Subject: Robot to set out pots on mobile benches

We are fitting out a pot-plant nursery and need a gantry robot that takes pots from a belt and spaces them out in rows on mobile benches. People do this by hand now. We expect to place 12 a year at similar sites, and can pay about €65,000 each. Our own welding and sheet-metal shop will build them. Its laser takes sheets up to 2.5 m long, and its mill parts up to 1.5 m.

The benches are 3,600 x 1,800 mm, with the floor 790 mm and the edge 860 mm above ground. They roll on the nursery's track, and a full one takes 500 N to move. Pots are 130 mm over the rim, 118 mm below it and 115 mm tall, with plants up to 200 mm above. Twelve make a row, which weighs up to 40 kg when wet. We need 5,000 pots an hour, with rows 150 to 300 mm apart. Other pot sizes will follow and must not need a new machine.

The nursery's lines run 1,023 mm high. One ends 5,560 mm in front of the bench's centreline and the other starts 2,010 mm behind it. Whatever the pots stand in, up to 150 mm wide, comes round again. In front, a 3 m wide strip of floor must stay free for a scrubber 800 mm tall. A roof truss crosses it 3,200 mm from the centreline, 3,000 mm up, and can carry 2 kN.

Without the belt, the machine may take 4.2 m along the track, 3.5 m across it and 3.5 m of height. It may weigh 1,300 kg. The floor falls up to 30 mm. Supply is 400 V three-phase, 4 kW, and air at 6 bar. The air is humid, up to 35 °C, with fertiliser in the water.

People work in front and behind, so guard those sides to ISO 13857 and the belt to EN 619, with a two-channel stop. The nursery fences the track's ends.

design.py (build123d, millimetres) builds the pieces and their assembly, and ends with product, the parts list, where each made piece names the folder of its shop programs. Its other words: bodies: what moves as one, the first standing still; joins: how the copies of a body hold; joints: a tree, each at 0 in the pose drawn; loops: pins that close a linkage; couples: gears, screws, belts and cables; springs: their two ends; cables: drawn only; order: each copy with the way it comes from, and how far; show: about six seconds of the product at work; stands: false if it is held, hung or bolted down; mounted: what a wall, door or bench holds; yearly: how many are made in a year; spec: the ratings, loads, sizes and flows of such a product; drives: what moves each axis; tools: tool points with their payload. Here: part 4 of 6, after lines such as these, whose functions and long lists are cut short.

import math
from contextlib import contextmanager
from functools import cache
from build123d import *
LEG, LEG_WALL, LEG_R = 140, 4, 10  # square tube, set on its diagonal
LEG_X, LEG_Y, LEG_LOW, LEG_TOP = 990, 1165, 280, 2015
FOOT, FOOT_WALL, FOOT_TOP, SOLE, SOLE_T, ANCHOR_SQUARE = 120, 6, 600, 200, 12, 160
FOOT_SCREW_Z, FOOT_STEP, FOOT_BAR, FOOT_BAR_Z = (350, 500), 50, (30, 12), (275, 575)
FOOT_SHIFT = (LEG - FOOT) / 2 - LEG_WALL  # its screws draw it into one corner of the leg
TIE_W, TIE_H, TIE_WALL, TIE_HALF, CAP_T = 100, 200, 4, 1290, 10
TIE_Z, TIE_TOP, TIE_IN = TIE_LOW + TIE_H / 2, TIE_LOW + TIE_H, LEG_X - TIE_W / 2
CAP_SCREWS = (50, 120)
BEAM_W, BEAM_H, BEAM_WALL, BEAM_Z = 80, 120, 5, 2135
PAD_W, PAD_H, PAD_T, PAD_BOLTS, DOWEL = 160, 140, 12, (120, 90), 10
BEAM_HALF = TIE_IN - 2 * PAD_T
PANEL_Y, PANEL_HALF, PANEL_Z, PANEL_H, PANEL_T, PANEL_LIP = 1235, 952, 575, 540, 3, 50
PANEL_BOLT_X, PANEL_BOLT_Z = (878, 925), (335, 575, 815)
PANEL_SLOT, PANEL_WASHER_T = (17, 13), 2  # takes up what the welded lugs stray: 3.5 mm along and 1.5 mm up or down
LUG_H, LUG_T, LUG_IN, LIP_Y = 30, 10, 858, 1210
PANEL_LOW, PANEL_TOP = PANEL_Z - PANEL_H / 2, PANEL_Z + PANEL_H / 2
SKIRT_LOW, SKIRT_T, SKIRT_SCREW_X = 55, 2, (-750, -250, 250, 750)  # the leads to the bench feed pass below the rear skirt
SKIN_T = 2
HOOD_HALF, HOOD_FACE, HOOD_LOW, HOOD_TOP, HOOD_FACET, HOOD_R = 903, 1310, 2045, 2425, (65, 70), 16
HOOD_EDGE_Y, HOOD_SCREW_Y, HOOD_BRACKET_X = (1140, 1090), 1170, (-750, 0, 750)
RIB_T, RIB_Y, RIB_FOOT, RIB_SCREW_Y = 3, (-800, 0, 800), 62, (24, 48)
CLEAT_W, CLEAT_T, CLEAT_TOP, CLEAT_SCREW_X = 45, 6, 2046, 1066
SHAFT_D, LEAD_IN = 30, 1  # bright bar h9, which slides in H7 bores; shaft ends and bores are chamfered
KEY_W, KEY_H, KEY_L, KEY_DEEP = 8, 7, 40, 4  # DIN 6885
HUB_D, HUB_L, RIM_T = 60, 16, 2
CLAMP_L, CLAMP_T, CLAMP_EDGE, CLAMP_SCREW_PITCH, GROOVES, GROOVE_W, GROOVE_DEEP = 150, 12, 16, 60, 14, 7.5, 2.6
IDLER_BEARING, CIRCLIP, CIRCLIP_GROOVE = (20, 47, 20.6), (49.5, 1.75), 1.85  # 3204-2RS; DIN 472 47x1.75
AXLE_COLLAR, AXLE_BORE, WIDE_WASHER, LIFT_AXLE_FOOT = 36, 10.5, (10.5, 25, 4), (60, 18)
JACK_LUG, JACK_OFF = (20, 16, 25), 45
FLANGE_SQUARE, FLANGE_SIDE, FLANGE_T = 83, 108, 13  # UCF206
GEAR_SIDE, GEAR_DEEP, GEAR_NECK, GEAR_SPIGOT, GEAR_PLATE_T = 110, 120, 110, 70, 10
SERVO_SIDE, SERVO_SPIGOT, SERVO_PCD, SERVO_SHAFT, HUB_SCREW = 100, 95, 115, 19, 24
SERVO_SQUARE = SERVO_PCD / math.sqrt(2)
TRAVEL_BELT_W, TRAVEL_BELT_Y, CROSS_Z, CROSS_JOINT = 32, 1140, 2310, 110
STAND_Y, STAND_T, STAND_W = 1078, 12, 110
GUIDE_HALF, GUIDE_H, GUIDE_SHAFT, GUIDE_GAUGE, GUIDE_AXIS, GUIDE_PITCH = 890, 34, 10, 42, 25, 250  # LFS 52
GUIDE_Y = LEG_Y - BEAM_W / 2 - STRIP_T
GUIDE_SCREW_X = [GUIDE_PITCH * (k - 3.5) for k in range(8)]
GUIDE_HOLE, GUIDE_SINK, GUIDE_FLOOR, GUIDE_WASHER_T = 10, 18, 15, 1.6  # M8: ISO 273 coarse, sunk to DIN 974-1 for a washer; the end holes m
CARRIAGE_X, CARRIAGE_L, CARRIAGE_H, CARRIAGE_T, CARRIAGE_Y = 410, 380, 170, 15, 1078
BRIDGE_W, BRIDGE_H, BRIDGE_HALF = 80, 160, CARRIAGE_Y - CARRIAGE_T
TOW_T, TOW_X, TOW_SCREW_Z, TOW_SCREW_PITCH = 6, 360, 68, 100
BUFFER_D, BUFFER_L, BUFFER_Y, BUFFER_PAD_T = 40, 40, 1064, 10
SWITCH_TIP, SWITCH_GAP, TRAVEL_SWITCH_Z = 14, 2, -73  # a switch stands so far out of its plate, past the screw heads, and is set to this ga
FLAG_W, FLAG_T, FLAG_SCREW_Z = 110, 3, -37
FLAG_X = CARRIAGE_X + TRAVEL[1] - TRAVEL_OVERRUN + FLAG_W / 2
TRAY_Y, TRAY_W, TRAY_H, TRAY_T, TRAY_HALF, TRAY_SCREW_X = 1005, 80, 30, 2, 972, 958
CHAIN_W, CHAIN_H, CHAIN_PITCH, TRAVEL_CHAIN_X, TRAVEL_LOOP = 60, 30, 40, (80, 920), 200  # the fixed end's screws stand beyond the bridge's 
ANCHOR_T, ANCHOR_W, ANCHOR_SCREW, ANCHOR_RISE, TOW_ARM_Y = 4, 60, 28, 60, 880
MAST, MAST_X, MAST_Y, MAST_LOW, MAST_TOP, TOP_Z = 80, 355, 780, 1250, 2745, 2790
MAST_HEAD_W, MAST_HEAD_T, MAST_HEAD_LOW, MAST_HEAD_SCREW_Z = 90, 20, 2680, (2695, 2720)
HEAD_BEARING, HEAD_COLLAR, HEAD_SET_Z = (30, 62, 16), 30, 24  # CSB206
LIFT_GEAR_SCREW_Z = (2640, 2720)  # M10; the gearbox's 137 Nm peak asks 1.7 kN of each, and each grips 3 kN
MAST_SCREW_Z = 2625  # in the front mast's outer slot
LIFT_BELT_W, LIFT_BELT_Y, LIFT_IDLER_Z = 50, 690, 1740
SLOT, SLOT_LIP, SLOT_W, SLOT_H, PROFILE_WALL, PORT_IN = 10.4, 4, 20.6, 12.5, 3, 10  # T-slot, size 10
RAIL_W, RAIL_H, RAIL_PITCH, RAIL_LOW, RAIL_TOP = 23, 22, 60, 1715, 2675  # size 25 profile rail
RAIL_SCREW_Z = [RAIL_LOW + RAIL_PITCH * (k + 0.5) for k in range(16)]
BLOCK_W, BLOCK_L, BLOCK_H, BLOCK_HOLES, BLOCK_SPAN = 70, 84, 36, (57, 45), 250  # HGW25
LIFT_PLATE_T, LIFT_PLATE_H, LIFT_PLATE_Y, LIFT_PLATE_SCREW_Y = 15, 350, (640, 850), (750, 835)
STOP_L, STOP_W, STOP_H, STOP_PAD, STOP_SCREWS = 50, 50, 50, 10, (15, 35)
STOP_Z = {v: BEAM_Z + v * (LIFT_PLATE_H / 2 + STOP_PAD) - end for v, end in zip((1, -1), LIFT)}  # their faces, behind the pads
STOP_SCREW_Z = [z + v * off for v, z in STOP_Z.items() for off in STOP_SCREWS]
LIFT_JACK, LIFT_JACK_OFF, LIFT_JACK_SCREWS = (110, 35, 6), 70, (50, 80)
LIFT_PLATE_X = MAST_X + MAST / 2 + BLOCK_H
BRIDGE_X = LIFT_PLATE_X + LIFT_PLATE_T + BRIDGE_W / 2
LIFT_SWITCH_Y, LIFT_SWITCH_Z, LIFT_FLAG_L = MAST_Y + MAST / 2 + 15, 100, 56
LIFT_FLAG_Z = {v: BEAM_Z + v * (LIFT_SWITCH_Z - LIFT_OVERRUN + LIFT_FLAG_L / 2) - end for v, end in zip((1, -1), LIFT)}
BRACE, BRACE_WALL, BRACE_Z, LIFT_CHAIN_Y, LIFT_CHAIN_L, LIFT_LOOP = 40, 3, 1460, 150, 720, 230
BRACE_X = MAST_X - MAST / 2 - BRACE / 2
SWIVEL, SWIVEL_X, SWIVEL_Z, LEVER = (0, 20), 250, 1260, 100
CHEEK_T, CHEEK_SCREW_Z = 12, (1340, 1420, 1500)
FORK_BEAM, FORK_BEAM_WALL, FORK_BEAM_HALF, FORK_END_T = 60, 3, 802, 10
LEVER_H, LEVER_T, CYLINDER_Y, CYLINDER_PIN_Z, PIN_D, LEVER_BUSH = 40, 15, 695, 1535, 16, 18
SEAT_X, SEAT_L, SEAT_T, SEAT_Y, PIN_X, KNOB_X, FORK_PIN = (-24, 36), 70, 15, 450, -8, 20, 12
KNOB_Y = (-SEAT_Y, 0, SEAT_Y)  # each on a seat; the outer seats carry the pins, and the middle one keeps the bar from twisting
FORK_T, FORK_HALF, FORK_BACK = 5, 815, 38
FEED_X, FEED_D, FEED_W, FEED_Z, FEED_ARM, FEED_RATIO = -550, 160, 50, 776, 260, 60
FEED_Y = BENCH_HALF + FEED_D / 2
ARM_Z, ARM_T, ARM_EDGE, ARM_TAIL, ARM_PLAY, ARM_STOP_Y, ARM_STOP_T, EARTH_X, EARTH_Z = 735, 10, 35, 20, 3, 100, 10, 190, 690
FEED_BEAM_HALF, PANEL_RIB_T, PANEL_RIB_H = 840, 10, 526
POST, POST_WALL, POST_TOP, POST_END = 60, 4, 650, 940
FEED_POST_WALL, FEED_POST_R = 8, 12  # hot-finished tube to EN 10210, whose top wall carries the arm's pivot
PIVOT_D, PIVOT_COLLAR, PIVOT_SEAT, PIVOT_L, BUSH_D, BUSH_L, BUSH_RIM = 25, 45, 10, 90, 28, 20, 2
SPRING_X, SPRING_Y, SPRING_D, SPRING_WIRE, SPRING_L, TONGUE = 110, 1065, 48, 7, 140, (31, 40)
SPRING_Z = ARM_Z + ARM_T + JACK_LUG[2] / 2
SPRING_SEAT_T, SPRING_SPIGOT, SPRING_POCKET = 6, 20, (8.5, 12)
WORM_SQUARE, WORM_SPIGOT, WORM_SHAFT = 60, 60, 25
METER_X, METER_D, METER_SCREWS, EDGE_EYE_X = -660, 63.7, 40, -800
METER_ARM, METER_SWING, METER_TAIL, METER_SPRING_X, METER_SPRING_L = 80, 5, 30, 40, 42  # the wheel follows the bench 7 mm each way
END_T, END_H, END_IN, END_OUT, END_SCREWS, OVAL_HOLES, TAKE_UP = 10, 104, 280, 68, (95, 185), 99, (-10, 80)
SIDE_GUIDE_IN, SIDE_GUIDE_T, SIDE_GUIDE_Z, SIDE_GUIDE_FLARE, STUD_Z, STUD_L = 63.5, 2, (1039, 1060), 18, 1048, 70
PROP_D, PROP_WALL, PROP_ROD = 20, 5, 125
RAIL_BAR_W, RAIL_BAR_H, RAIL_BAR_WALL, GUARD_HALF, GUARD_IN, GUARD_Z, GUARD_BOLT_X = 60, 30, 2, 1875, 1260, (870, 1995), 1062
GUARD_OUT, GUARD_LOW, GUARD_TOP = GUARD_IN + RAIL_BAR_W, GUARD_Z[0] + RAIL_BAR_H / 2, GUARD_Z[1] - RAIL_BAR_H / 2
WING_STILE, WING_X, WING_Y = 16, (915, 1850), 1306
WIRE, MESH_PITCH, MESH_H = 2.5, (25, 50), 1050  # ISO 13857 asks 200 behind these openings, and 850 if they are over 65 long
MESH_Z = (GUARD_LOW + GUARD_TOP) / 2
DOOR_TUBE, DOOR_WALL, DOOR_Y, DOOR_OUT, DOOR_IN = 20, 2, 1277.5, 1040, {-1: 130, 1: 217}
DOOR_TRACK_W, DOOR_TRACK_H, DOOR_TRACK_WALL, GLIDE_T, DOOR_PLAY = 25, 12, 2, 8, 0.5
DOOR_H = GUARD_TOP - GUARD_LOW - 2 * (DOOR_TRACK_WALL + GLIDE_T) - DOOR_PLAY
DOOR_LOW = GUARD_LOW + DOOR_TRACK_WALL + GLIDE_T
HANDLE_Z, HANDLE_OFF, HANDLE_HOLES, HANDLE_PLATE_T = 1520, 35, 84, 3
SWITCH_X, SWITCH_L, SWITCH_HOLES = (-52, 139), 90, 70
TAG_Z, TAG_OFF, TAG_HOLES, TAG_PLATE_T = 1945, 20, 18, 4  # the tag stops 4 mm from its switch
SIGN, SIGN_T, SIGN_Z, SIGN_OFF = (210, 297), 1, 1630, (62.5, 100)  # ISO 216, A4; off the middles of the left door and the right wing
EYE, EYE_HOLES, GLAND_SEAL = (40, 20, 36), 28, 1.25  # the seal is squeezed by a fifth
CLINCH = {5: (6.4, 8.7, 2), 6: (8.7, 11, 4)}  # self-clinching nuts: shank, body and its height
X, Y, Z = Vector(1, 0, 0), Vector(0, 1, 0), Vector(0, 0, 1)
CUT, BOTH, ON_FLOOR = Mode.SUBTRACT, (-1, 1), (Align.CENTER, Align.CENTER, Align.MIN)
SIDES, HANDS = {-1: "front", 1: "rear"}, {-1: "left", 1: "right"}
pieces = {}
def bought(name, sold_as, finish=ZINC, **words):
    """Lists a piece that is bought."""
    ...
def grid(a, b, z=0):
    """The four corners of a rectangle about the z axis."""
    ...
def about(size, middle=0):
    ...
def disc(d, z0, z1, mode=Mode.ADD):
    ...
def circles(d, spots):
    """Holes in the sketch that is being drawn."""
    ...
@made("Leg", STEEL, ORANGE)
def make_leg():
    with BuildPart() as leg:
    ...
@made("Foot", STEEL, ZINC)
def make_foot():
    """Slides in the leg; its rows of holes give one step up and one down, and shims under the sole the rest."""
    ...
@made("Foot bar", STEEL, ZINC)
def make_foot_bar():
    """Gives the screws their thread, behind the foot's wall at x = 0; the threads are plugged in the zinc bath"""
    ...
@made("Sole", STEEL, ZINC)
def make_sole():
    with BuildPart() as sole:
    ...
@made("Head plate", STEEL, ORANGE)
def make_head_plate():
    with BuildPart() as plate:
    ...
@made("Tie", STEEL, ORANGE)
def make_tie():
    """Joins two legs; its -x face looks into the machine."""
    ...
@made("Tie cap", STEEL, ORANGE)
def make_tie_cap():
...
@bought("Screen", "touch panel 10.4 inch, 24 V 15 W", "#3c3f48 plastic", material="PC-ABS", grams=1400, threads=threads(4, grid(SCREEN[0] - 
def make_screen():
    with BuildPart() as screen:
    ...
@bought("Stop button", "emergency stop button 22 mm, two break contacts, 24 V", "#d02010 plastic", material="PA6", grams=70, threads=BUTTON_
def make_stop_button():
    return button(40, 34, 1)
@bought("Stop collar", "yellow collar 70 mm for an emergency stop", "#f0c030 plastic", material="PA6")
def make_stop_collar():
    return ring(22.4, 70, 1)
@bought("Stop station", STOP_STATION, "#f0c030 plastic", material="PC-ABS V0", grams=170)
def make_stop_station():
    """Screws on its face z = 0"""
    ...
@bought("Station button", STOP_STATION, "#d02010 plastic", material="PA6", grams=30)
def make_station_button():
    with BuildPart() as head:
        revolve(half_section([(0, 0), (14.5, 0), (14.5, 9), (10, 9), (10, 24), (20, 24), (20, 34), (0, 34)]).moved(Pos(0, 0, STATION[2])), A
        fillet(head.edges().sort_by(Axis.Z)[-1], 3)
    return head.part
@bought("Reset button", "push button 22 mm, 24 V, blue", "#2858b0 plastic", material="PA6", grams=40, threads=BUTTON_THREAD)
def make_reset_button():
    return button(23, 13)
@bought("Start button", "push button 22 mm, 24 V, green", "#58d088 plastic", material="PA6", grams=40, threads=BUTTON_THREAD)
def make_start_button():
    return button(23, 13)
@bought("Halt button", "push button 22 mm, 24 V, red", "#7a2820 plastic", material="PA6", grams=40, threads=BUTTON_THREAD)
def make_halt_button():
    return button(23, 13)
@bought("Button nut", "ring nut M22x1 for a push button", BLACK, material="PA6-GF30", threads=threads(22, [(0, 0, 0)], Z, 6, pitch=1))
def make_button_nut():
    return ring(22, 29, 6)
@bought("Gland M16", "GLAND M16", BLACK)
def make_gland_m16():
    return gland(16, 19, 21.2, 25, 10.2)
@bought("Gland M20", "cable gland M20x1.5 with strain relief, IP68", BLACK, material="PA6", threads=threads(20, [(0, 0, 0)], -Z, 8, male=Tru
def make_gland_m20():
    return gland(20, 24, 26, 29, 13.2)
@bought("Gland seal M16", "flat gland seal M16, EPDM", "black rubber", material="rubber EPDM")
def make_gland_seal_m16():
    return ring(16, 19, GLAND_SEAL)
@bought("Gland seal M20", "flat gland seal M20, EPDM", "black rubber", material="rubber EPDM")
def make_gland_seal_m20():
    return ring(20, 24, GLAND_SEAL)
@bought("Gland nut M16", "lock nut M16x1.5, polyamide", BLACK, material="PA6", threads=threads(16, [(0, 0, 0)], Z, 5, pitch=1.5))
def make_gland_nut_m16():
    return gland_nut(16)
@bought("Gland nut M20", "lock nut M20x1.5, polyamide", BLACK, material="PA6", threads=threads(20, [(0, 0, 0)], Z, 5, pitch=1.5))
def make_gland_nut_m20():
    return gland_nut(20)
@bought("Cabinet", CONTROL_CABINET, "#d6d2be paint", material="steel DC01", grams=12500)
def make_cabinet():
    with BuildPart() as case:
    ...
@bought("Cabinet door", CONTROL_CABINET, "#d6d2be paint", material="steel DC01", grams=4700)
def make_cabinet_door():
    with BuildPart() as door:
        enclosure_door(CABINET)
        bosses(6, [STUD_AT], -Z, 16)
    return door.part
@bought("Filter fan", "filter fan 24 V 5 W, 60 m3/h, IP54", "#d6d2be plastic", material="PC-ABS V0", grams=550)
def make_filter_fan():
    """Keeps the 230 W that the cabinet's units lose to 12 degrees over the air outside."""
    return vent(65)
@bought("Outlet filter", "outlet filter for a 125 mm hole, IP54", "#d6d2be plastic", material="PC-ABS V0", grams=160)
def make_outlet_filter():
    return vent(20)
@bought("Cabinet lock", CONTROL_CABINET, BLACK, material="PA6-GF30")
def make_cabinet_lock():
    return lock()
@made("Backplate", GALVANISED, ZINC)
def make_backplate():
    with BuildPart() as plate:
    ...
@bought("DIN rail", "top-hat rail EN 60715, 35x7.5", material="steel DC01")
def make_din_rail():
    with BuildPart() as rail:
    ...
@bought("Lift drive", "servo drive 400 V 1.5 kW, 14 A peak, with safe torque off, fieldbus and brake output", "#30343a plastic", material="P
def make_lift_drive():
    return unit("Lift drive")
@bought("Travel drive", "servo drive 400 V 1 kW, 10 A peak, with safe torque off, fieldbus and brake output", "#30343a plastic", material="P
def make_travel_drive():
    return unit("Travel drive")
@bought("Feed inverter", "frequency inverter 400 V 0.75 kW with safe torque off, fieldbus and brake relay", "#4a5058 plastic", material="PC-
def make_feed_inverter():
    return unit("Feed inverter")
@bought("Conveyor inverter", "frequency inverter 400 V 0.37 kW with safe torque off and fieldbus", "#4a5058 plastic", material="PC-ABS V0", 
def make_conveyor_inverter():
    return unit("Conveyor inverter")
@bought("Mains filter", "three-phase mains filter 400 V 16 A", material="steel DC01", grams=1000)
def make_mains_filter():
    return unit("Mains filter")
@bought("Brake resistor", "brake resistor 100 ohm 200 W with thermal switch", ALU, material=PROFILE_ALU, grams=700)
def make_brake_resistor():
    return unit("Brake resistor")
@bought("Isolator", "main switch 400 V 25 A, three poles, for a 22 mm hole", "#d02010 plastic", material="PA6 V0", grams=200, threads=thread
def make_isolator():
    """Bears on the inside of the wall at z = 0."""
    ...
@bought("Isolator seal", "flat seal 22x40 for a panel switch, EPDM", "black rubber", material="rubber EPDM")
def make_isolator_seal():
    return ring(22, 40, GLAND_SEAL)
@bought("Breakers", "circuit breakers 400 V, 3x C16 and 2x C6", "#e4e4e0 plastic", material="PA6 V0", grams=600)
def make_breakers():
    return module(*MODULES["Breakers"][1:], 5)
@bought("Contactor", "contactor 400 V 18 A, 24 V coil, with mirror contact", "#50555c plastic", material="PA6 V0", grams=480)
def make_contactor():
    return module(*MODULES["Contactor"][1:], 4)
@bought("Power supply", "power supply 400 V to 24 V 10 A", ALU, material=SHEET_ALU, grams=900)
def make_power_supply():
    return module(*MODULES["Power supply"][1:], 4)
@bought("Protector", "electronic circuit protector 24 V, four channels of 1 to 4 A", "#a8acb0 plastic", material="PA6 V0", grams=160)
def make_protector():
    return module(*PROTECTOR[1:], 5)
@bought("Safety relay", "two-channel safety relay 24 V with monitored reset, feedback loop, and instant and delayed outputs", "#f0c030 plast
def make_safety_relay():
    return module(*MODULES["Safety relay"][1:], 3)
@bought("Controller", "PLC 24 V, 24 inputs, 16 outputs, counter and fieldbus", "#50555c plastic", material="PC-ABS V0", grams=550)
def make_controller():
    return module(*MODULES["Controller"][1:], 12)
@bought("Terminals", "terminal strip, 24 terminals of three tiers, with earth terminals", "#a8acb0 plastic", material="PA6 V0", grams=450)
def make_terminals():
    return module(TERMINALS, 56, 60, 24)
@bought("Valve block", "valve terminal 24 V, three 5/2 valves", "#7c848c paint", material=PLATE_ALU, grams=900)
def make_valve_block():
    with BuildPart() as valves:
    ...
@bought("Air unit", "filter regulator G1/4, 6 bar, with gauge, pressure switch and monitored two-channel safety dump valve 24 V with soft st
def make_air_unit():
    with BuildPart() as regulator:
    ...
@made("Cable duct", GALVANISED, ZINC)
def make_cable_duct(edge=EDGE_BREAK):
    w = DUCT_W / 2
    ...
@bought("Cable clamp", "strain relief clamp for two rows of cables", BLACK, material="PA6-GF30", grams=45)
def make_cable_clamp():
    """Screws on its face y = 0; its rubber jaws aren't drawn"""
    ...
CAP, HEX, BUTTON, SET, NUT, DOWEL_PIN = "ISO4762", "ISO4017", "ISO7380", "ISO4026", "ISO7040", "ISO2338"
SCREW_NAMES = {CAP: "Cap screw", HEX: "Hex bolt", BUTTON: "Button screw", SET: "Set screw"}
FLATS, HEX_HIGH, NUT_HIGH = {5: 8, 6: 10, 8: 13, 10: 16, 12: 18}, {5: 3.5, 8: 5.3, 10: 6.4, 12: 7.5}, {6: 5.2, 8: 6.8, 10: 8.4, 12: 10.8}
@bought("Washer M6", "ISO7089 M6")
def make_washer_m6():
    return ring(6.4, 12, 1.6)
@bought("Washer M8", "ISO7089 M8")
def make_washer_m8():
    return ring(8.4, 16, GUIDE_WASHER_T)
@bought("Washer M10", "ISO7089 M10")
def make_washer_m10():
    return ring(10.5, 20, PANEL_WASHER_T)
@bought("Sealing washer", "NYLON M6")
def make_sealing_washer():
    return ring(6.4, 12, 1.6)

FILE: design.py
def thin_nut(d):
    with BuildPart() as nut:
        with BuildSketch():
            RegularPolygon(FLATS[d] / 2, 6, major_radius=False)
            circles(d, [(0, 0)])
        extrude(amount=d / 2)
    return nut.part


@bought("Switch nut", "ISO4035 M12x1")
def make_switch_nut():
    return thin_nut(12)


@bought("Lock nut", "ISO4035 M8")
def make_lock_nut():
    return thin_nut(8)


def clinch_nut(d):
    shank, body, high = CLINCH[d]
    with BuildPart() as nut:
        disc(body, 0, high)
        disc(shank, -0.9, 0)
        disc(d, -0.9, high, CUT)
    return nut.part


@bought("Clinch nut M5", "CLINCH M5")
def make_clinch_nut_m5():
    return clinch_nut(5)


@bought("Clinch nut M6", "CLINCH M6")
def make_clinch_nut_m6():
    return clinch_nut(6)


@bought("Prop rod", f"ROD M6x{PROP_ROD}")
def make_prop_rod():
    with BuildPart() as rod:
        disc(6, -PROP_ROD, 0)
    return rod.part


@bought("Guide stud", f"STUD M6x{STUD_L}")
def make_guide_stud():
    with BuildPart() as stud:
        disc(6, 0, STUD_L)
    return stud.part


# ================================================================ how it goes together
places, bodies, joins, order = {}, {"frame": []}, [], []
frames, owners, steps = [Location()], ["frame"], [order]
TURNED = {-1: Location(), 1: Rot(0, 0, 180)}  # from the front to the rear


def at(origin, z=Z, x=None):
    return Plane(Vector(origin), x_dir=x, z_dir=z).location


def upright(origin, z):
    """A plate whose y points up."""
    return at(origin, z, Z.cross(z))


def aimed(way):
    return [round(v, 4) for v in (frames[-1] * Pos(way)).position - frames[-1].position]


@contextmanager
def placed(location):
    frames.append(frames[-1] * location)
    yield
    frames.pop()


@contextmanager
def moving(body):
    owners.append(body)
    yield
    owners.pop()


@contextmanager
def aside(name, way=Z, travel=200, path=None):
    """What is put inside is built up on the bench, and then comes in as one."""
    steps.append([])
    yield
    group = {"group": f"{name} {sum(map(len, places.values()))}", "steps": steps.pop()}
    move = {"path": [aimed(m) for m in path]} if path else {"from": aimed(way), "travel": travel}
    steps[-1] += [group, {"put": ["@" + group["group"]], **move}]


def copies(name, spots, body=None):
    found = []
    for spot in spots if isinstance(spots, list) else [spots]:
        places.setdefault(name, []).append(frames[-1] * spot)
        found.append(f"{name}-{len(places[name])}")
    bodies.setdefault(body or owners[-1], []).extend(found)
    return found


def step(found, way=Z, travel=100, then=None):
    """then: a second move on the way out, in the machine's own directions."""
    move = {"path": [aimed(way * travel), list(then)]} if then else {"from": aimed(way), "travel": travel}
    steps[-1].append({"put": found, **move})


def join(kind, some, others):
    joins.extend([a, b, kind] for a in some for b in others)


def put(name, spots, way=Z, travel=100, body=None, then=None, **joined):
    found = copies(name, spots, body)
    step(found, way, travel, then)
    for kind, others in joined.items():
        join(kind, found, others)
    return found


def put_unit(parts, spot, way=Z, travel=100):
    """The parts of one bought unit, each with the body that carries it."""
    found = [copies(name, spot, body)[0] for name, body in parts.items()]
    step(found, way, travel)
    return found


def thread_on(name, spot):
    found = copies(name, spot)
    steps[-1].append({"put": found, "in_place": "threaded"})
    return found

def fastener(name, sold_as):
    pieces[name] = {"bought": sold_as}
    return name


def screws(kind, d, length, spots, way, travel=None, then=None):
    """Their heads bear at the spots, and their shanks point along way."""
    name = fastener(f"{SCREW_NAMES[kind]} M{d}x{length}", f"{kind} M{d}x{length}")
    return put(name, [at(spot, -way) for spot in spots], -way, travel or length + 5, then=then)


def nuts(d, spots, way, travel=25, then=None):
    return put(fastener(f"Nut M{d}", f"{NUT} M{d}"), [at(spot, way) for spot in spots], way, travel, then=then)


def bolts(kind, d, length, spots, way, grip, travel=25, then=None):
    screws(kind, d, length, spots, way, length + 20, then)
    nuts(d, [Vector(spot) + way * grip for spot in spots], way, travel)


def dowels(d, length, spots, way, into):
    name = fastener(f"Dowel {d}x{length}", f"{DOWEL_PIN} {d}x{length}")
    return put(name, [at(spot, way) for spot in spots], way, length + 5, press=into)


def slot_nuts(d, spots, normal, along, travel):
    """Slid into the slot from the profile's end; the spots lie on its face."""
    for spot in sorted(spots, key=lambda spot: Vector(spot).dot(along)):
        put(f"Slot nut M{d}", at(Vector(spot) - normal * SLOT_LIP, normal, along), along, travel)


def flange_bearing(spot, shaft, oval=False):
    kind, spots, t, length = ("Oval", [(x, 0, 0) for x in about(OVAL_HOLES)], 11, 20) if oval else ("Square", grid(FLANGE_SQUARE, FLANGE_SQUARE), FLANGE_T, 25)
    with placed(spot):
        put_unit({f"{kind} bearing": None, f"{kind} insert": shaft}, Location())
        screws(HEX, 10, length, [(x, y, t) for x, y, _ in spots], -Z)


def lock_insert(spot, shaft, bore):
    with placed(spot), moving(shaft):
        screws(SET, 6, 8, [(0, bore / 2 + 8, 32)], -Y)


def fit_jack(lug, way, length, reach):
    """A screw through a jack lug's middle, its tip reach away along way, and its lock nut."""
    with aside("jack screw", -way, length + 5):
        screws(HEX, 8, length, [lug + way * (reach - length)], way)
        put("Lock nut", at(lug - way * JACK_LUG[0] / 2, -way, Z if way.Z == 0 else X), way, length)


def fit_key(y):
    return put("Key", at((0, y, SHAFT_D / 2 - KEY_DEEP), Z, Y), Z, 20)


def couple_shafts(y, shafts):
    put("Coupling base", Pos(0, y), -Z, 20, then=X * -150, clamp=shafts)
    put("Coupling cap", Pos(0, y), clamp=shafts)
    screws(CAP, 8, 25, [(a, y + b, 10) for a, b, _ in COUPLING_SCREWS], -Z)


def fit_pulley(name, width, y, hub, way, travel):
    with placed(at((0, y, 0), hub, Z)):
        wheel = put(name, Location(), Z * way.dot(hub), travel)
        screws(SET, 8, 12, [pulley_screw(width) + Y * 12], -Y)
    return wheel


def fit_idler(axis, body):
    """Its axle's foot at z = 0."""
    seat = IDLER_OFF - IDLER_BEARING[2] / 2
    with aside("idler", Z, 100):
        wheel = put(f"{axis} idler", Pos(0, 0, IDLER_OFF), body=body)
        _, outer = put_unit({"Idler bearing inner": None, "Idler bearing outer": body}, Pos(0, 0, seat), Z, 60)
        join("press", [outer], wheel)
        put("Circlip", Pos(0, 0, seat + IDLER_BEARING[2]), Z, 30, body=body, snap=wheel)
        put(f"{axis} axle", Location(), -Z, 100)
    put("Wide washer", Pos(0, 0, seat + IDLER_BEARING[2]), Z, 40)


IDLER_HEAD = IDLER_OFF + IDLER_BEARING[2] / 2 + WIDE_WASHER[2]


def fit_servo(axis, y, sockets):
    """A bevel gearbox on the shaft's rear end, with its servo hanging from it."""
    shaft, rotor, flange = f"{axis.lower()} shaft", f"{axis.lower()} rotor", at((0, y + GEAR_DEEP / 2, -GEAR_NECK), Z, sockets.cross(Z))
    face = at((0, y, 0), Y, Z)
    step(copies(f"{axis} gearbox", face) + copies(f"{axis} gearbox output", face, shaft) + copies(f"{axis} gearbox input", flange, rotor), Y, GEAR_DEEP + 10)
    with placed(face):
        screws(CAP, 8, 20, grid(FLANGE_SQUARE, FLANGE_SQUARE, 10), -Z)
    with placed(flange):
        put_unit({f"{axis} servo": None, f"{axis} rotor": rotor}, Location(), -Z, 50)
        screws(CAP, 8, 20, grid(SERVO_SQUARE, SERVO_SQUARE, -10), Z, 200, then=Y * 600)
        with moving(rotor):
            screws(SET, 6, 10, [(0, SERVO_SHAFT / 2 + 10, HUB_SCREW)], -Y, 80)


def fit_eye(spot, sheet, then=None):
    with placed(spot):
        put("Photo eye", Location(), Z, 40, then=then)
        screws(BUTTON, 4, 10, [(x, 0, -sheet) for x in about(EYE_HOLES)], Z)


def leg_place(s):
    """For the right portal: the faces with the screws look toward the bench."""
    return Pos(LEG_X, s * LEG_Y) * Rot(0, 0, 135 + 90 * s)


def build_portal(driven):
    """The right one; the left one is turned half round, and carries the idlers."""
    with aside("portal", Z, 2500):
        tie = put("Tie", Pos(LEG_X, 0, TIE_Z))
        for s in BOTH:
            put("Tie cap", at((LEG_X, s * TIE_HALF, TIE_Z), Y * s, X), Y * s, weld=tie)
            put("Beam pad", at((TIE_IN, s * LEG_Y, BEAM_Z), -X, Y), -X, weld=tie)
            put("Buffer pad", at((TIE_IN, s * BUFFER_Y, TIE_Z), -X, Z), -X, weld=tie)
            stand = put("Bearing stand" if driven else "Idler stand", upright((LEG_X, s * STAND_Y, CROSS_Z), Y * s), weld=tie)
            if not driven:
                put("Jack lug", at((LEG_X - JACK_OFF, s * (STAND_Y + STAND_T), CROSS_Z), Y * s, X), Y * s, weld=stand)
            head = put("Head plate", Pos(LEG_X, s * LEG_Y, LEG_TOP), -Z, weld=tie)
            leg = put("Leg", leg_place(s) * Pos(0, 0, LEG_LOW), -Z, weld=head)
            put("Panel lug", [at((LUG_IN, s * (PANEL_Y - PANEL_T), z), Z * -s, X) for z in PANEL_BOLT_Z], -X, weld=leg)
            put("Rail stub", [at((GUARD_BOLT_X, s * GUARD_IN, z), Z * -s, X) for z in GUARD_Z], Y * s, weld=leg)
            with placed(leg_place(s)):
                with aside("foot", -Z, FOOT_TOP):
                    sole = put("Sole", Pos(FOOT_SHIFT, FOOT_SHIFT))
                    foot = put("Foot", Pos(FOOT_SHIFT, FOOT_SHIFT, SOLE_T), weld=sole)
                    put("Foot bar", [at((X + Y) * FOOT_SHIFT + face * (FOOT / 2 - FOOT_WALL), Z, face) for face in (X, Y)], Z, FOOT_TOP, weld=foot)
                for face in (X, Y):
                    screws(HEX, 12, 25, [face * LEG / 2 + (X + Y - face) * FOOT_SHIFT + Z * z for z in FOOT_SCREW_Z], -face)
        put("Cover cleat", [Pos(LEG_X + TIE_W / 2, y, CLEAT_TOP - CLEAT_T) for y in RIB_Y], X, weld=tie)


def build_top_beam():
    """The front one."""
    with aside("top beam", Z, 500):
        beam = put("Top beam", Pos(0, -LEG_Y, BEAM_Z))
        flanges = [put("Beam flange", at((u * BEAM_HALF, -LEG_Y, BEAM_Z), X * u, Y), X * u, weld=beam) for u in BOTH]
        put("Rail strip", at((0, -GUIDE_Y, BEAM_Z), -Y, X), Y, weld=beam)
        put("Hood bracket", [Pos(x, -LEG_Y - BEAM_W / 2, HOOD_LOW + SKIN_T) for x in HOOD_BRACKET_X], -Y, weld=beam)
    for u, flange in zip(BOTH, flanges):
        dowels(DOWEL, 20, [(u * (BEAM_HALF + 22), y - LEG_Y, BEAM_Z) for y in about(PAD_BOLTS[0])], X * -u, flange)
        screws(CAP, 12, 25, [(u * BEAM_HALF, y - LEG_Y, BEAM_Z + z) for y, z, _ in grid(*PAD_BOLTS)], X * u)


def build_panel(name, s):
    """The front one, with the bench feed that it carries; the rear one is turned half round."""
    x, back, arm, wheel = -s * FEED_X, -PANEL_IN, f"{SIDES[s]} feed arm", f"{SIDES[s]} feed"
    with aside("panel", -Y, 500):
        sheet = put(name, Pos(0, -PANEL_Y, PANEL_Z))
        beam = put("Feed beam", Pos(0, back + POST / 2, POST_TOP - POST / 2), Y, weld=sheet)
        put("Panel rib", [Pos(u * (FEED_BEAM_HALF + PANEL_RIB_T / 2), back, PANEL_Z) for u in BOTH], Y, weld=sheet + beam)
        post = put("Feed post", Pos(x + FEED_ARM, back + POST, POST_TOP - POST / 2), Y, weld=beam)
        put("Arm stop", upright((x + FEED_ARM, ARM_STOP_T / 2 - FEED_Y - ARM_STOP_Y, POST_TOP), -Y), weld=post)
        screws(BUTTON, 6, 10, [(x + FEED_ARM, -FEED_Y - ARM_STOP_Y - ARM_STOP_T / 2, EARTH_Z)], Y)
        put("Spring ledge", upright((x + SPRING_X - ARM_T / 2, back, POST_TOP), X), Y, weld=sheet + beam)
        put("Skirt", Pos(0, -PANEL_Y, (SKIRT_LOW + PANEL_LOW) / 2), -Z)
        bolts(BUTTON, 6, 16, [(hole, -LIP_Y, PANEL_LOW - SKIRT_T) for hole in SKIRT_SCREW_X], Z, SKIRT_T + PANEL_T)
    spots = [Vector(u * off, -PANEL_Y, z) for u in BOTH for off in PANEL_BOLT_X for z in PANEL_BOLT_Z]
    put("Washer M10", [at(spot, -Y) for spot in spots], -Y, 20)
    screws(BUTTON, 10, 16, [spot - Y * PANEL_WASHER_T for spot in spots], Y)
    # The spring and its seat go on slack, before the arm; the jack screw then draws the spring up.
    seat, lug = at((x + SPRING_X, -SPRING_Y, SPRING_Z), -Y), Vector(SPRING_X, JACK_LUG[0] / 2 - ARM_EDGE, SPRING_Z - ARM_Z)
    put("Feed spring", seat, Y, TONGUE[1] + 10)
    put("Spring seat", seat, Y, SPRING_SPIGOT + 10, body=arm)
    with placed(Pos(x + FEED_ARM, -FEED_Y, POST_TOP)):
        on_arm = Pos(-FEED_ARM, 0, ARM_Z - POST_TOP)
        put("Arm pivot", Location())
        with aside("feed arm", path=[Z * (PIVOT_L + 2), Y * 300]), moving(arm):
            hub = put("Arm hub", Pos(0, 0, PIVOT_SEAT + BUSH_RIM))
            with placed(on_arm):
                plate = put("Feed arm", Location(), weld=hub)
                put("Jack lug", at(lug - X * JACK_LUG[1] / 2, X, Y), weld=plate)
                put_unit({"Feed motor": None, "Feed output": wheel}, Location(), -Z, 120)
                screws(CAP, 8, 20, [(a, b, ARM_T) for a, b, _ in WORM_HOLES], -Z)
                screws(BUTTON, 6, 10, [(EARTH_X, 0, ARM_T)], -Z)
                with placed(Pos(0, 0, FEED_Z - ARM_Z)), moving(wheel):
                    put_unit({"Feed wheel": None, "Feed tyre": None}, Location())
                    screws(SET, 8, 16, [(0, WORM_SHAFT / 2 + 16, -HUB_L / 2)], -Y)
            put("Bush", Pos(0, 0, PIVOT_SEAT + BUSH_RIM), -Z, 30, press=hub)
            put("Bush", at((0, 0, PIVOT_SEAT + PIVOT_L - BUSH_RIM), -Z), Z, 30, press=hub)
        top = ARM_PIVOT[-1][1]
        put("Pivot washer", Pos(0, 0, top), Z, 20)
        bolts(HEX, 12, 130, [(0, 0, top + 3)], -Z, top + 3 + FEED_POST_WALL, 65)
        with placed(on_arm), moving(arm):
            fit_jack(lug, -Y, 100, SPRING_Y - FEED_Y + lug.Y - SPRING_SEAT_T + SPRING_POCKET[1])


METER_PIVOT = Vector(METER_X, METER_Y, PANEL_TOP - PANEL_T)
METER_WHEEL = METER_PIVOT - X * METER_ARM


def build_bench_sensors():
    base = copies("Meter", Pos(METER_PIVOT - Y * METER_REACH)) + copies("Meter spring", at(METER_PIVOT + METER_SPRING_AT, -Y))
    step(base + copies("Meter arm", Pos(METER_PIVOT), "meter arm") + copies("Meter wheel", Pos(METER_WHEEL), "meter") + copies("Meter tyre", Pos(METER_WHEEL + Z * 2), "meter"), Y, 300)
    screws(BUTTON, 6, 12, [(x, -LIP_Y, PANEL_TOP) for x in about(METER_SCREWS, METER_X)], -Z)
    fit_eye(at((EDGE_EYE_X, -LIP_Y, PANEL_TOP - PANEL_T), -Z, -X), PANEL_T, then=Y * 200)


def build_bridge():
    face = BRIDGE_X - BRIDGE_W / 2
    for u in BOTH:
        with placed(TURNED[1] * Pos(u * FLAG_X, LEG_Y - BEAM_W / 2, BEAM_Z)):
            put("Limit flag", Location(), -Y)
            screws(BUTTON, 5, 8, [(x, -FLAG_T, FLAG_SCREW_Z) for x in about(FLAG_W / 2)], Y)
    with aside("bridge", Z, 600), moving("bridge"):
        put("Bridge", at((BRIDGE_X, 0, BEAM_Z), -Y, X))
        slot_nuts(8, [(face, LIFT_CHAIN_Y + LIFT_LOOP + ANCHOR_SCREW, BEAM_Z + MAST / 2)], -X, Y, BRIDGE_HALF)
        slot_nuts(8, [SENSOR_BOX_AT], X, Y, 500)
        slot_nuts(8, [(BRIDGE_X, TOW_ARM_Y, BEAM_Z + BRIDGE_H / 2)], Z, Y, 300)
        for s, side in SIDES.items():
            spots = [(face, s * y, z) for y in LIFT_PLATE_SCREW_Y for z in about(MAST, BEAM_Z)]
            slot_nuts(8, spots, -X, Y * s, 400)
            put("Lift plate", at((LIFT_PLATE_X, s * MAST_Y, BEAM_Z), X, Y * s), -X)
            screws(CAP, 8, 30, [Vector(spot) - X * LIFT_PLATE_T for spot in spots], X)
            put("Clamp packer", at((LIFT_PLATE_X - PACKER_T, s * LIFT_BELT_Y, BEAM_Z), X, Z), -X)
            out = Vector(CARRIAGE_X, s * CARRIAGE_Y, BEAM_Z)
            with aside("carriage", Y * s, 100):
                put("Carriage plate", at((CARRIAGE_X, s * CARRIAGE_Y + (1 - s) * CARRIAGE_T / 2, BEAM_Z), -Y, X))
                for x, z, _ in ROLLERS:
                    put_unit({f"{side.capitalize()} roller stud": None, f"{side.capitalize()} roller": None}, at(out + (x, 0, z), Y * s), Y * s, 40)
                nuts(10, [out + (x, -s * CARRIAGE_T, z) for x, z, _ in ROLLERS], Y * -s)
            screws(CAP, 10, 40, [(BRIDGE_X + x, out.Y, BEAM_Z + z) for x, z, _ in BRIDGE_PORTS], Y * -s)
            put("Tow bracket", at((TOW_X, out.Y, TOW_TOP), Z, X * s), Y * s)
            screws(CAP, 8, 20, [out + (x, s * TOW_T, z) for x, z in TOW_SCREWS], Y * -s)
            put("Travel rail", at((0, s * GUIDE_Y, BEAM_Z), Y * -s, X), -X, 2 * GUIDE_HALF, body="frame")
        for name in ("Limit switch", "Switch nut"):
            put(name, [at((face, LIFT_SWITCH_Y, BEAM_Z + v * LIFT_SWITCH_Z), X) for v in BOTH], X, 40)
            put(name, at((CARRIAGE_X, -BRIDGE_HALF, BEAM_Z + TRAVEL_SWITCH_Z), Y), Y, 40)
        put("Sensor box", at(SENSOR_BOX_AT, X, Y), X)
        screws(CAP, 8, 35, [SENSOR_BOX_AT + X * SENSOR_BOX[2]], -X)
        put("Tow arm", Pos(BRIDGE_X, TOW_ARM_Y, BEAM_Z + BRIDGE_H / 2))
        screws(CAP, 8, 16, [(BRIDGE_X, TOW_ARM_Y, BEAM_Z + BRIDGE_H / 2 + ANCHOR_T)], -Z)
        fit_chain("Chain end", at((BRIDGE_X + CHAIN_PITCH, TRAY_Y, BEAM_Z + BRIDGE_H / 2 + TOW_ARM_H), Z, -X))
        with placed(Pos(face, LIFT_CHAIN_Y + LIFT_LOOP, BEAM_Z + MAST / 2)):
            put("Chain angle", Location(), -X)
            screws(CAP, 8, 16, [(-ANCHOR_T, ANCHOR_SCREW, 0)], X)
            fit_chain("Chain end", at((BRACE_X - face, 0, -CHAIN_PITCH), -Y, Z))
    for s in BOTH:
        spots = [Vector(x, s * (GUIDE_Y - GUIDE_FLOOR), BEAM_Z) for x in GUIDE_SCREW_X]
        put("Washer M8", [at(spot, Y * -s) for spot in spots], Y * -s, 70, then=Z * 300)
        screws(CAP, 8, 25, [spot - Y * s * GUIDE_WASHER_T for spot in spots], Y * s, 70, then=Z * 300)
    for turn in TURNED.values():
        with placed(turn):
            for s in BOTH:
                put("Buffer", at((TIE_IN - BUFFER_PAD_T, s * BUFFER_Y, BEAM_Z), -X), -X, 15)
    put("Chain tray", Pos(0, TRAY_Y, TIE_TOP), X, 2 * TRAY_HALF + 100)
    screws(BUTTON, 4, 8, [(x, TRAY_Y + y, TIE_TOP + TRAY_T) for x, y, _ in grid(2 * TRAY_SCREW_X, TRAY_W / 2)], -Z)
    fit_chain("Travel chain", at((TRAVEL_CHAIN_X[1], TRAY_Y, TIE_TOP + TRAY_T), Z, -X), TRAY_T)


def fit_chain(name, spot, through=ANCHOR_T):
    spots = [(CHAIN_PITCH * k, 0, 2) for k in (0.5, 1.5)]
    with placed(spot):
        put(name, Location(), Z, 50)
        screws(BUTTON, 6, 16, spots, -Z)
        nuts(6, [(x, 0, -through) for x, _, _ in spots], -Z)


def build_travel_drive():
    stands = {s: at((0, s * STAND_Y, 0), Y * -s, X) for s in BOTH}
    with placed(Pos(LEG_X, 0, CROSS_Z)):
        for s in BOTH:
            flange_bearing(stands[s], "travel shaft")
        with moving("travel shaft"):
            couple_shafts(CROSS_JOINT, [put(f"{side.capitalize()} cross shaft", Location(), Y * s, 1500)[0] for s, side in SIDES.items()])
            for s, y in zip(BOTH, CROSS_KEYS):
                lock_insert(stands[s], "travel shaft", SHAFT_D)
                fit_key(y)
                fit_pulley("Travel pulley", TRAVEL_BELT_W, s * TRAVEL_BELT_Y, Y * s, Y * s, 350)
        put("Travel gear plate", upright((0, TIE_HALF + CAP_T, 0), Y), Y, 150)
        screws(BUTTON, 10, 20, [(x, TRAVEL_GEAR_Y, TIE_Z - CROSS_Z + z) for x, z, _ in grid(*CAP_SCREWS)], -Y)
        with moving("travel shaft"):
            fit_key(CROSS_KEYS[2])
        fit_servo("Travel", TRAVEL_GEAR_Y, X)
    for s, side in SIDES.items():
        with placed(at((-LEG_X, s * (STAND_Y + STAND_T), CROSS_Z), Y * s, X)):
            fit_idler("Travel", f"{side} travel idler")
            screws(HEX, 10, 100, [(0, 0, IDLER_HEAD)], -Z)
            put("Wide washer", at((0, 0, -STAND_T), -Z), -Z, 25)
            nuts(10, [(0, 0, -STAND_T - WIDE_WASHER[2])], -Z)
            fit_jack(Vector(JACK_OFF, 0, JACK_LUG[1] / 2), -X, 50, JACK_OFF - AXLE_COLLAR / 2)
        thread_on("Travel belt", at((0, s * TRAVEL_BELT_Y, CROSS_Z), Y, X))
        with moving("bridge"), placed(at((TOW_X, s * TRAVEL_BELT_Y, TOW_TOP + CLAMP_T), -Z, X)):
            put("Travel clamp", Location(), -Z, 30)
            screws(CAP, 6, 20, clamp_screws(TRAVEL_BELT_W), Z)


def fit_mast_head(s, side):
    """On the face of mast s that looks toward side."""
    seat = MAST_HEAD_T - HEAD_BEARING[2]
    with placed(upright((0, s * MAST_Y + side * (MAST / 2 + MAST_HEAD_T), 0), Y * -side)):
        with aside("mast head", -Z if side == s else Z, 200):
            head = put("Mast head", Location())
            _, outer = put_unit({"Head bearing inner": "lift shaft", "Head bearing outer": None}, Pos(0, 0, seat), Z, 30)
            join("press", [outer], head)
            dowels(HEAD_DOWEL, 30, HEAD_DOWELS, Z, head)
        with moving("lift shaft"):
            screws(SET, 6, 8, [(0, SHAFT_D / 2 + 8, seat + HEAD_SET_Z)], -Y)


def build_mast(s):
    x, y, inner, outer = MAST_X + MAST / 2, s * MAST_Y, s * (MAST_Y - MAST / 2), s * (MAST_Y + MAST / 2)
    with aside("mast", -X, 150):
        put("Mast", Pos(MAST_X, y, MAST_LOW))
        put("Nut bar", at((x - SLOT_LIP, y, RAIL_LOW), X, Z), Z, 1150)
        slot_nuts(8, [(MAST_X, inner, z) for z in MAST_HEAD_SCREW_Z], Y * -s, Z, 100)
        if s < 0:
            slot_nuts(8, [(MAST_X, outer, z) for z in (MAST_SCREW_Z, *MAST_HEAD_SCREW_Z)], -Y, Z, 150)
            screws(CAP, 8, 12, [(MAST_X, outer, MAST_SCREW_Z)], Y)
        else:
            for v, middle in LIFT_FLAG_Z.items():
                spots = [Vector(MAST_X, outer, z) for z in about(LIFT_FLAG_L / 2, middle)]
                slot_nuts(8, spots, Y, Z * v, 600)
                put("Lift flag", Pos(MAST_X, outer, middle), Y)
                screws(HEX, 8, 16, [spot + Y * FLAG_T for spot in spots], -Y)
            slot_nuts(10, [(MAST_X, outer, z) for z in LIFT_GEAR_SCREW_Z], Y, Z, 150)
        slot_nuts(8, [(MAST_X, inner, LIFT_IDLER_Z + LIFT_JACK_OFF + z) for z in LIFT_JACK_SCREWS], Y * -s, -Z, 700)
        slot_nuts(10, [(MAST_X, inner, z) for z in (LIFT_IDLER_Z, CYLINDER_PIN_Z)], Y * -s, -Z, 550)
        slot_nuts(8, [(MAST_X, outer, z) for z in CHEEK_SCREW_Z], Y * s, -Z, 300)
        slot_nuts(8, [(MAST_X - MAST / 2, y, BRACE_Z)], -X, -Z, 300)
        put("Lift rail", at((x, y, RAIL_LOW), X, Z), X)
        screws(CAP, 6, 25, [(x + 13, y, z) for z in RAIL_SCREW_Z], -X)
        blocks = [at((x, y, z), X, Z) for z in about(BLOCK_SPAN, BEAM_Z)]
        for v, spot in zip(BOTH, blocks):
            put("Guide block", spot, Z * v, 500, body="bridge")
        for v, z in STOP_Z.items():
            stop = put("Lift stop", at((x, y, z), X, Z * v), X)
            put("Stop pad", at((x, y, z), X, Z * v), X, glue=stop)
        screws(CAP, 8, 65, [(x + STOP_H, y, z) for z in STOP_SCREW_Z], -X)
        with placed(at((MAST_X, inner, LIFT_IDLER_Z), Y * -s, Z)):
            fit_idler("Lift", f"{SIDES[s]} lift idler")
            screws(HEX, 10, 80, [(0, 0, IDLER_HEAD)], -Z)
            with aside("jack", Z, 100):
                plate = put("Jack plate", Pos(LIFT_JACK_OFF, 0))
                put("Jack lug", Pos(LIFT_JACK_OFF, 0, LIFT_JACK[2]), weld=plate)
            fit_jack(Vector(LIFT_JACK_OFF, 0, LIFT_JACK[2] + JACK_LUG[1] / 2), -X, 60, LIFT_JACK_OFF - LIFT_AXLE_FOOT[0] / 2)
            screws(BUTTON, 8, 20, [(LIFT_JACK_OFF + z, 0, LIFT_JACK[2]) for z in LIFT_JACK_SCREWS], -Z)
    with moving("bridge"):
        screws(CAP, 8, 25, [(spot * Pos(hole)).position + X * LIFT_PLATE_T for spot in blocks for hole in BLOCK_SCREWS], -X, 180, then=Z * 500)


def build_lift():
    for s in BOTH:
        build_mast(s)
    put("Brace", Pos(BRACE_X, 0, BRACE_Z), -X)
    screws(CAP, 8, 16, [(BRACE_X + BRACE / 2 - BRACE_WALL, s * MAST_Y, BRACE_Z) for s in BOTH], X, 60)
    with placed(Pos(BRACE_X, LIFT_CHAIN_Y, BRACE_Z + BRACE / 2)):
        put("Chain anchor", Location())
        bolts(CAP, 8, 20, [(0, ANCHOR_SCREW, ANCHOR_T)], -Z, ANCHOR_T + BRACE_WALL, 45)
        fit_chain("Lift chain", at((0, 0, ANCHOR_RISE), Y, Z))
    with placed(Pos(MAST_X, 0, TOP_Z)):
        with aside("top shaft", Z, 200):
            with moving("lift shaft"):
                couple_shafts(0, [put(f"{side.capitalize()} top shaft", Location(), Y * s)[0] for s, side in SIDES.items()])
                for s in BOTH:
                    fit_key(s * LIFT_BELT_Y)
                    fit_pulley("Lift pulley", LIFT_BELT_W, s * LIFT_BELT_Y, Y * -s, Y * s, 320)
            for s in BOTH:
                fit_mast_head(s, -s)
        fit_mast_head(-1, -1)
        for y, way in ((MAST / 2 + MAST_HEAD_T - MAST_Y, -Y), (MAST_Y - MAST / 2 - MAST_HEAD_T, Y), (TOP_ENDS[0], Y)):
            screws(CAP, 8, 35, [(0, y, z - TOP_Z) for z in MAST_HEAD_SCREW_Z], way)
        put("Lift gear plate", upright((0, MAST_Y + MAST / 2, 0), Y), Y, 150)
        screws(BUTTON, 10, 25, [(0, LIFT_GEAR_Y, z - TOP_Z) for z in LIFT_GEAR_SCREW_Z], -Y)
        with moving("lift shaft"):
            fit_key(TOP_KEYS[2])
        fit_servo("Lift", LIFT_GEAR_Y, -X)
    for s in BOTH:
        thread_on("Lift belt", at((MAST_X, s * LIFT_BELT_Y, (TOP_Z + LIFT_IDLER_Z) / 2), Y, Z))
        with moving("bridge"), placed(at((LIFT_PLATE_X - PACKER_T - CLAMP_T, s * LIFT_BELT_Y, BEAM_Z), X, Z)):
            put("Lift clamp", Location(), -Z, 30, then=Y * -s * 150)
            screws(CAP, 6, 50, clamp_screws(LIFT_BELT_W), Z, then=Y * -s * 150)


CYLINDER_WAY = Vector(SWIVEL_X + LEVER - MAST_X, 0, SWIVEL_Z - CYLINDER_PIN_Z).normalized()


def cylinder_place(s):
    """Its ports look toward the middle of the machine."""
    return at((MAST_X, s * CYLINDER_Y, CYLINDER_PIN_Z), CYLINDER_WAY, (Y * -s).cross(CYLINDER_WAY))


def build_swivel():
    cheek = MAST_Y + MAST / 2 + CHEEK_T
    with placed(Pos(SWIVEL_X, 0, SWIVEL_Z)):
        with aside("swivel", -Z, 290):
            with moving("fork"):
                beam = put("Fork beam", Location())
                put("Fork seat", Pos(0, 0, FORK_BEAM / 2), weld=beam)
                for s in BOTH:
                    end = put("Fork beam end", at((0, s * FORK_BEAM_HALF, 0), Y * s, X), Y * s, weld=beam)
                    put("Stub axle", at((0, s * (FORK_BEAM_HALF + FORK_END_T), 0), Y * s), Y * s, weld=end)
                    lever = put("Lever", Pos(0, s * CYLINDER_Y), X, weld=beam)
                    seat = put("Fork seat", Pos(0, s * SEAT_Y, FORK_BEAM / 2), weld=beam)
                    put("Lever bush", at((LEVER, s * CYLINDER_Y - LEVER_T / 2, 0), Y), Y, 20, press=lever)
                    dowels(FORK_PIN, 28, [(PIN_X, s * SEAT_Y, FORK_BEAM / 2)], Z, seat)
            for s in BOTH:
                put("Swivel cheek", at((0, s * cheek + (1 - s) * CHEEK_T / 2, 0), -Y, X), Y * s)
                flange_bearing(at((0, s * cheek, 0), Y * s, X), "fork")
                lock_insert(at((0, s * cheek, 0), Y * s, X), "fork", SHAFT_D)
    for s, side in SIDES.items():
        screws(CAP, 8, 25, [(MAST_X, s * cheek, z) for z in CHEEK_SCREW_Z], Y * -s)
        foot = at((MAST_X, s * (MAST_Y - MAST / 2), CYLINDER_PIN_Z), Y * -s)
        with aside("cylinder", X, 150):
            put_unit({"Swivel barrel": f"{side} barrel", "Swivel rod": f"{side} rod"}, cylinder_place(s))
            put("Cylinder axle", foot, Y * s)
        with placed(foot):
            put("Wide washer", Pos(0, 0, CYLINDER_AXLE[-1][1]), Z, 20)
            screws(HEX, 10, 75, [(0, 0, CYLINDER_AXLE[-1][1] + WIDE_WASHER[2])], -Z)
        with moving(f"{side} rod"), placed(at((SWIVEL_X + LEVER, s * (CYLINDER_Y - 16), SWIVEL_Z), Y * s, Z)):
            pin = put("Clevis pin", Location(), -Z, 50)
            put("Clip", Pos(0, 0, 32.2), -X, 30, snap=pin)


def fit_fork():
    with moving("fork"), placed(Pos(SWIVEL_X, 0, SWIVEL_Z)):
        with aside("fork", path=[Z * 16, X * -150]):
            bar = put("Fork bar", Location())
            put("Tine", [at((FORK_FACE + FORK_T, y, -FORK_DROP), Z, -X) for y in TINE_Y], -Z, 50, weld=bar)
        put("Star knob", [Pos(KNOB_X, y, FORK_TOP) for y in KNOB_Y], Z, 30)


def build_guard(s):
    side, y = SIDES[s], s * GUARD_IN
    for level, z, up in (("bottom", GUARD_Z[0], Z), ("top", GUARD_Z[1], -Z)):
        with aside("guard rail", Y * s, 200):
            rail = put(f"{side.capitalize()} {level} rail", Pos(0, y, z))
            put("Door track", at(Vector(0, s * DOOR_Y, z) + up * RAIL_BAR_H / 2, up, X), up, weld=rail)
            for u in BOTH:
                put("Rail cap", at((u * GUARD_HALF, y + s * RAIL_BAR_W / 2, z), X * u, Y), X * u, 20, press=rail)
        screws(CAP, 10, 20, [(u * GUARD_BOLT_X, s * (GUARD_IN + RAIL_BAR_WALL), z) for u in BOTH], Y * -s, 85)
    for u, hand in HANDS.items():
        inner, middle, face = u * DOOR_IN[u], u * (DOOR_IN[u] + DOOR_OUT) / 2, s * (DOOR_Y + DOOR_TUBE / 2)
        with aside("door", X * u, GUARD_HALF), moving(f"{side} {hand} door"):
            first = put("Door stile", at((inner, s * DOOR_Y, DOOR_LOW), Z, Y * s))
            bars = put(f"{hand.capitalize()} door bar", [at((inner + u * DOOR_TUBE / 2, s * DOOR_Y, MESH_Z + k * (MESH_H / 2 - 5)), X * u, -Z) for k in (-1, 0, 1)], X * u, weld=first)
            second = put("Door stile", at((u * DOOR_OUT, s * DOOR_Y, DOOR_LOW), Z, Y * s), X * u, weld=bars)
            grip, tag = at((inner + u * HANDLE_OFF, face, HANDLE_Z), Y * s, X * u), at((inner - u * TAG_OFF, face, TAG_Z), Y * s, X * u)
            put("Handle plate", grip, Y * s, weld=first)
            put("Tag plate", tag, Y * s, weld=first)
            net = put(f"{hand.capitalize()} mesh", upright((middle, face - s * DOOR_TUBE, MESH_Z), Y * -s), Y * -s, weld=first + second)
            with placed(grip):
                put("Handle", Pos(0, 0, HANDLE_PLATE_T))
                screws(BUTTON, 5, 10, [(0, v, 0) for v in about(HANDLE_HOLES)], Z, 13, then=X * u * 60)
            for stile, x in ((first, inner), (second, u * DOOR_OUT)):
                for z, up in ((DOOR_LOW, Z), (DOOR_LOW + DOOR_H, -Z)):
                    put("Glide", at((x, s * DOOR_Y, z), up, X), -up, 30, press=stile)
            with placed(tag):
                put("Door tag", Pos(0, 0, TAG_PLATE_T))
                screws(BUTTON, 4, 16, [(0, v, TAG_PLATE_T + 12) for v in about(TAG_HOLES)], -Z)
            if (s, u) == (-1, -1):
                hang_sheet(middle + SIGN_OFF[0], face + DOOR_TUBE, net)
    bolts(CAP, 6, 12, [(x, s * DOOR_Y, GUARD_LOW + DOOR_TRACK_WALL) for x in DOOR_STOP_X[s]], -Z, DOOR_TRACK_WALL + RAIL_BAR_WALL, 35, then=Y * s * 200)
    for u in BOTH:
        middle, face = u * sum(WING_X) / 2, s * (WING_Y + WING_STILE / 2)
        with aside("wing", Y * s, 100):
            net = put("Wing mesh", upright((middle, face, MESH_Z), Y * s))
            put("Wing stile", [Pos(u * x, s * WING_Y, GUARD_LOW) for x in WING_X], Y * -s, weld=net)
            if (s, u) == (-1, 1):
                hang_sheet(middle + SIGN_OFF[1], face - WIRE, net)
    screws(BUTTON, 6, 12, [(x, s * WING_Y, GUARD_LOW - RAIL_BAR_WALL) for x in WING_SCREW_X], Z, 45)
    screws(BUTTON, 6, 12, [(x, s * WING_Y, GUARD_TOP + RAIL_BAR_WALL) for x in WING_SCREW_X], -Z, 45)
    put("Door switch", [Pos(x, s * WING_Y, GUARD_TOP) for x in SWITCH_X], Y * s, 50)
    screws(BUTTON, 5, 10, [(x, s * WING_Y, GUARD_TOP + RAIL_BAR_WALL) for middle in SWITCH_X for x in about(SWITCH_HOLES, middle)], -Z, 45)


def hang_sheet(x, y, net):
    with placed(upright((x, y, SIGN_Z), -Y)):
        sheet = put("Warning sheet", Location())
        for spot in SIGN_HOLES:
            found = copies("Sheet tie", Pos(spot))
            steps[-1].append({"put": found, "in_place": "tied"})
            join("tie", found, sheet + net)
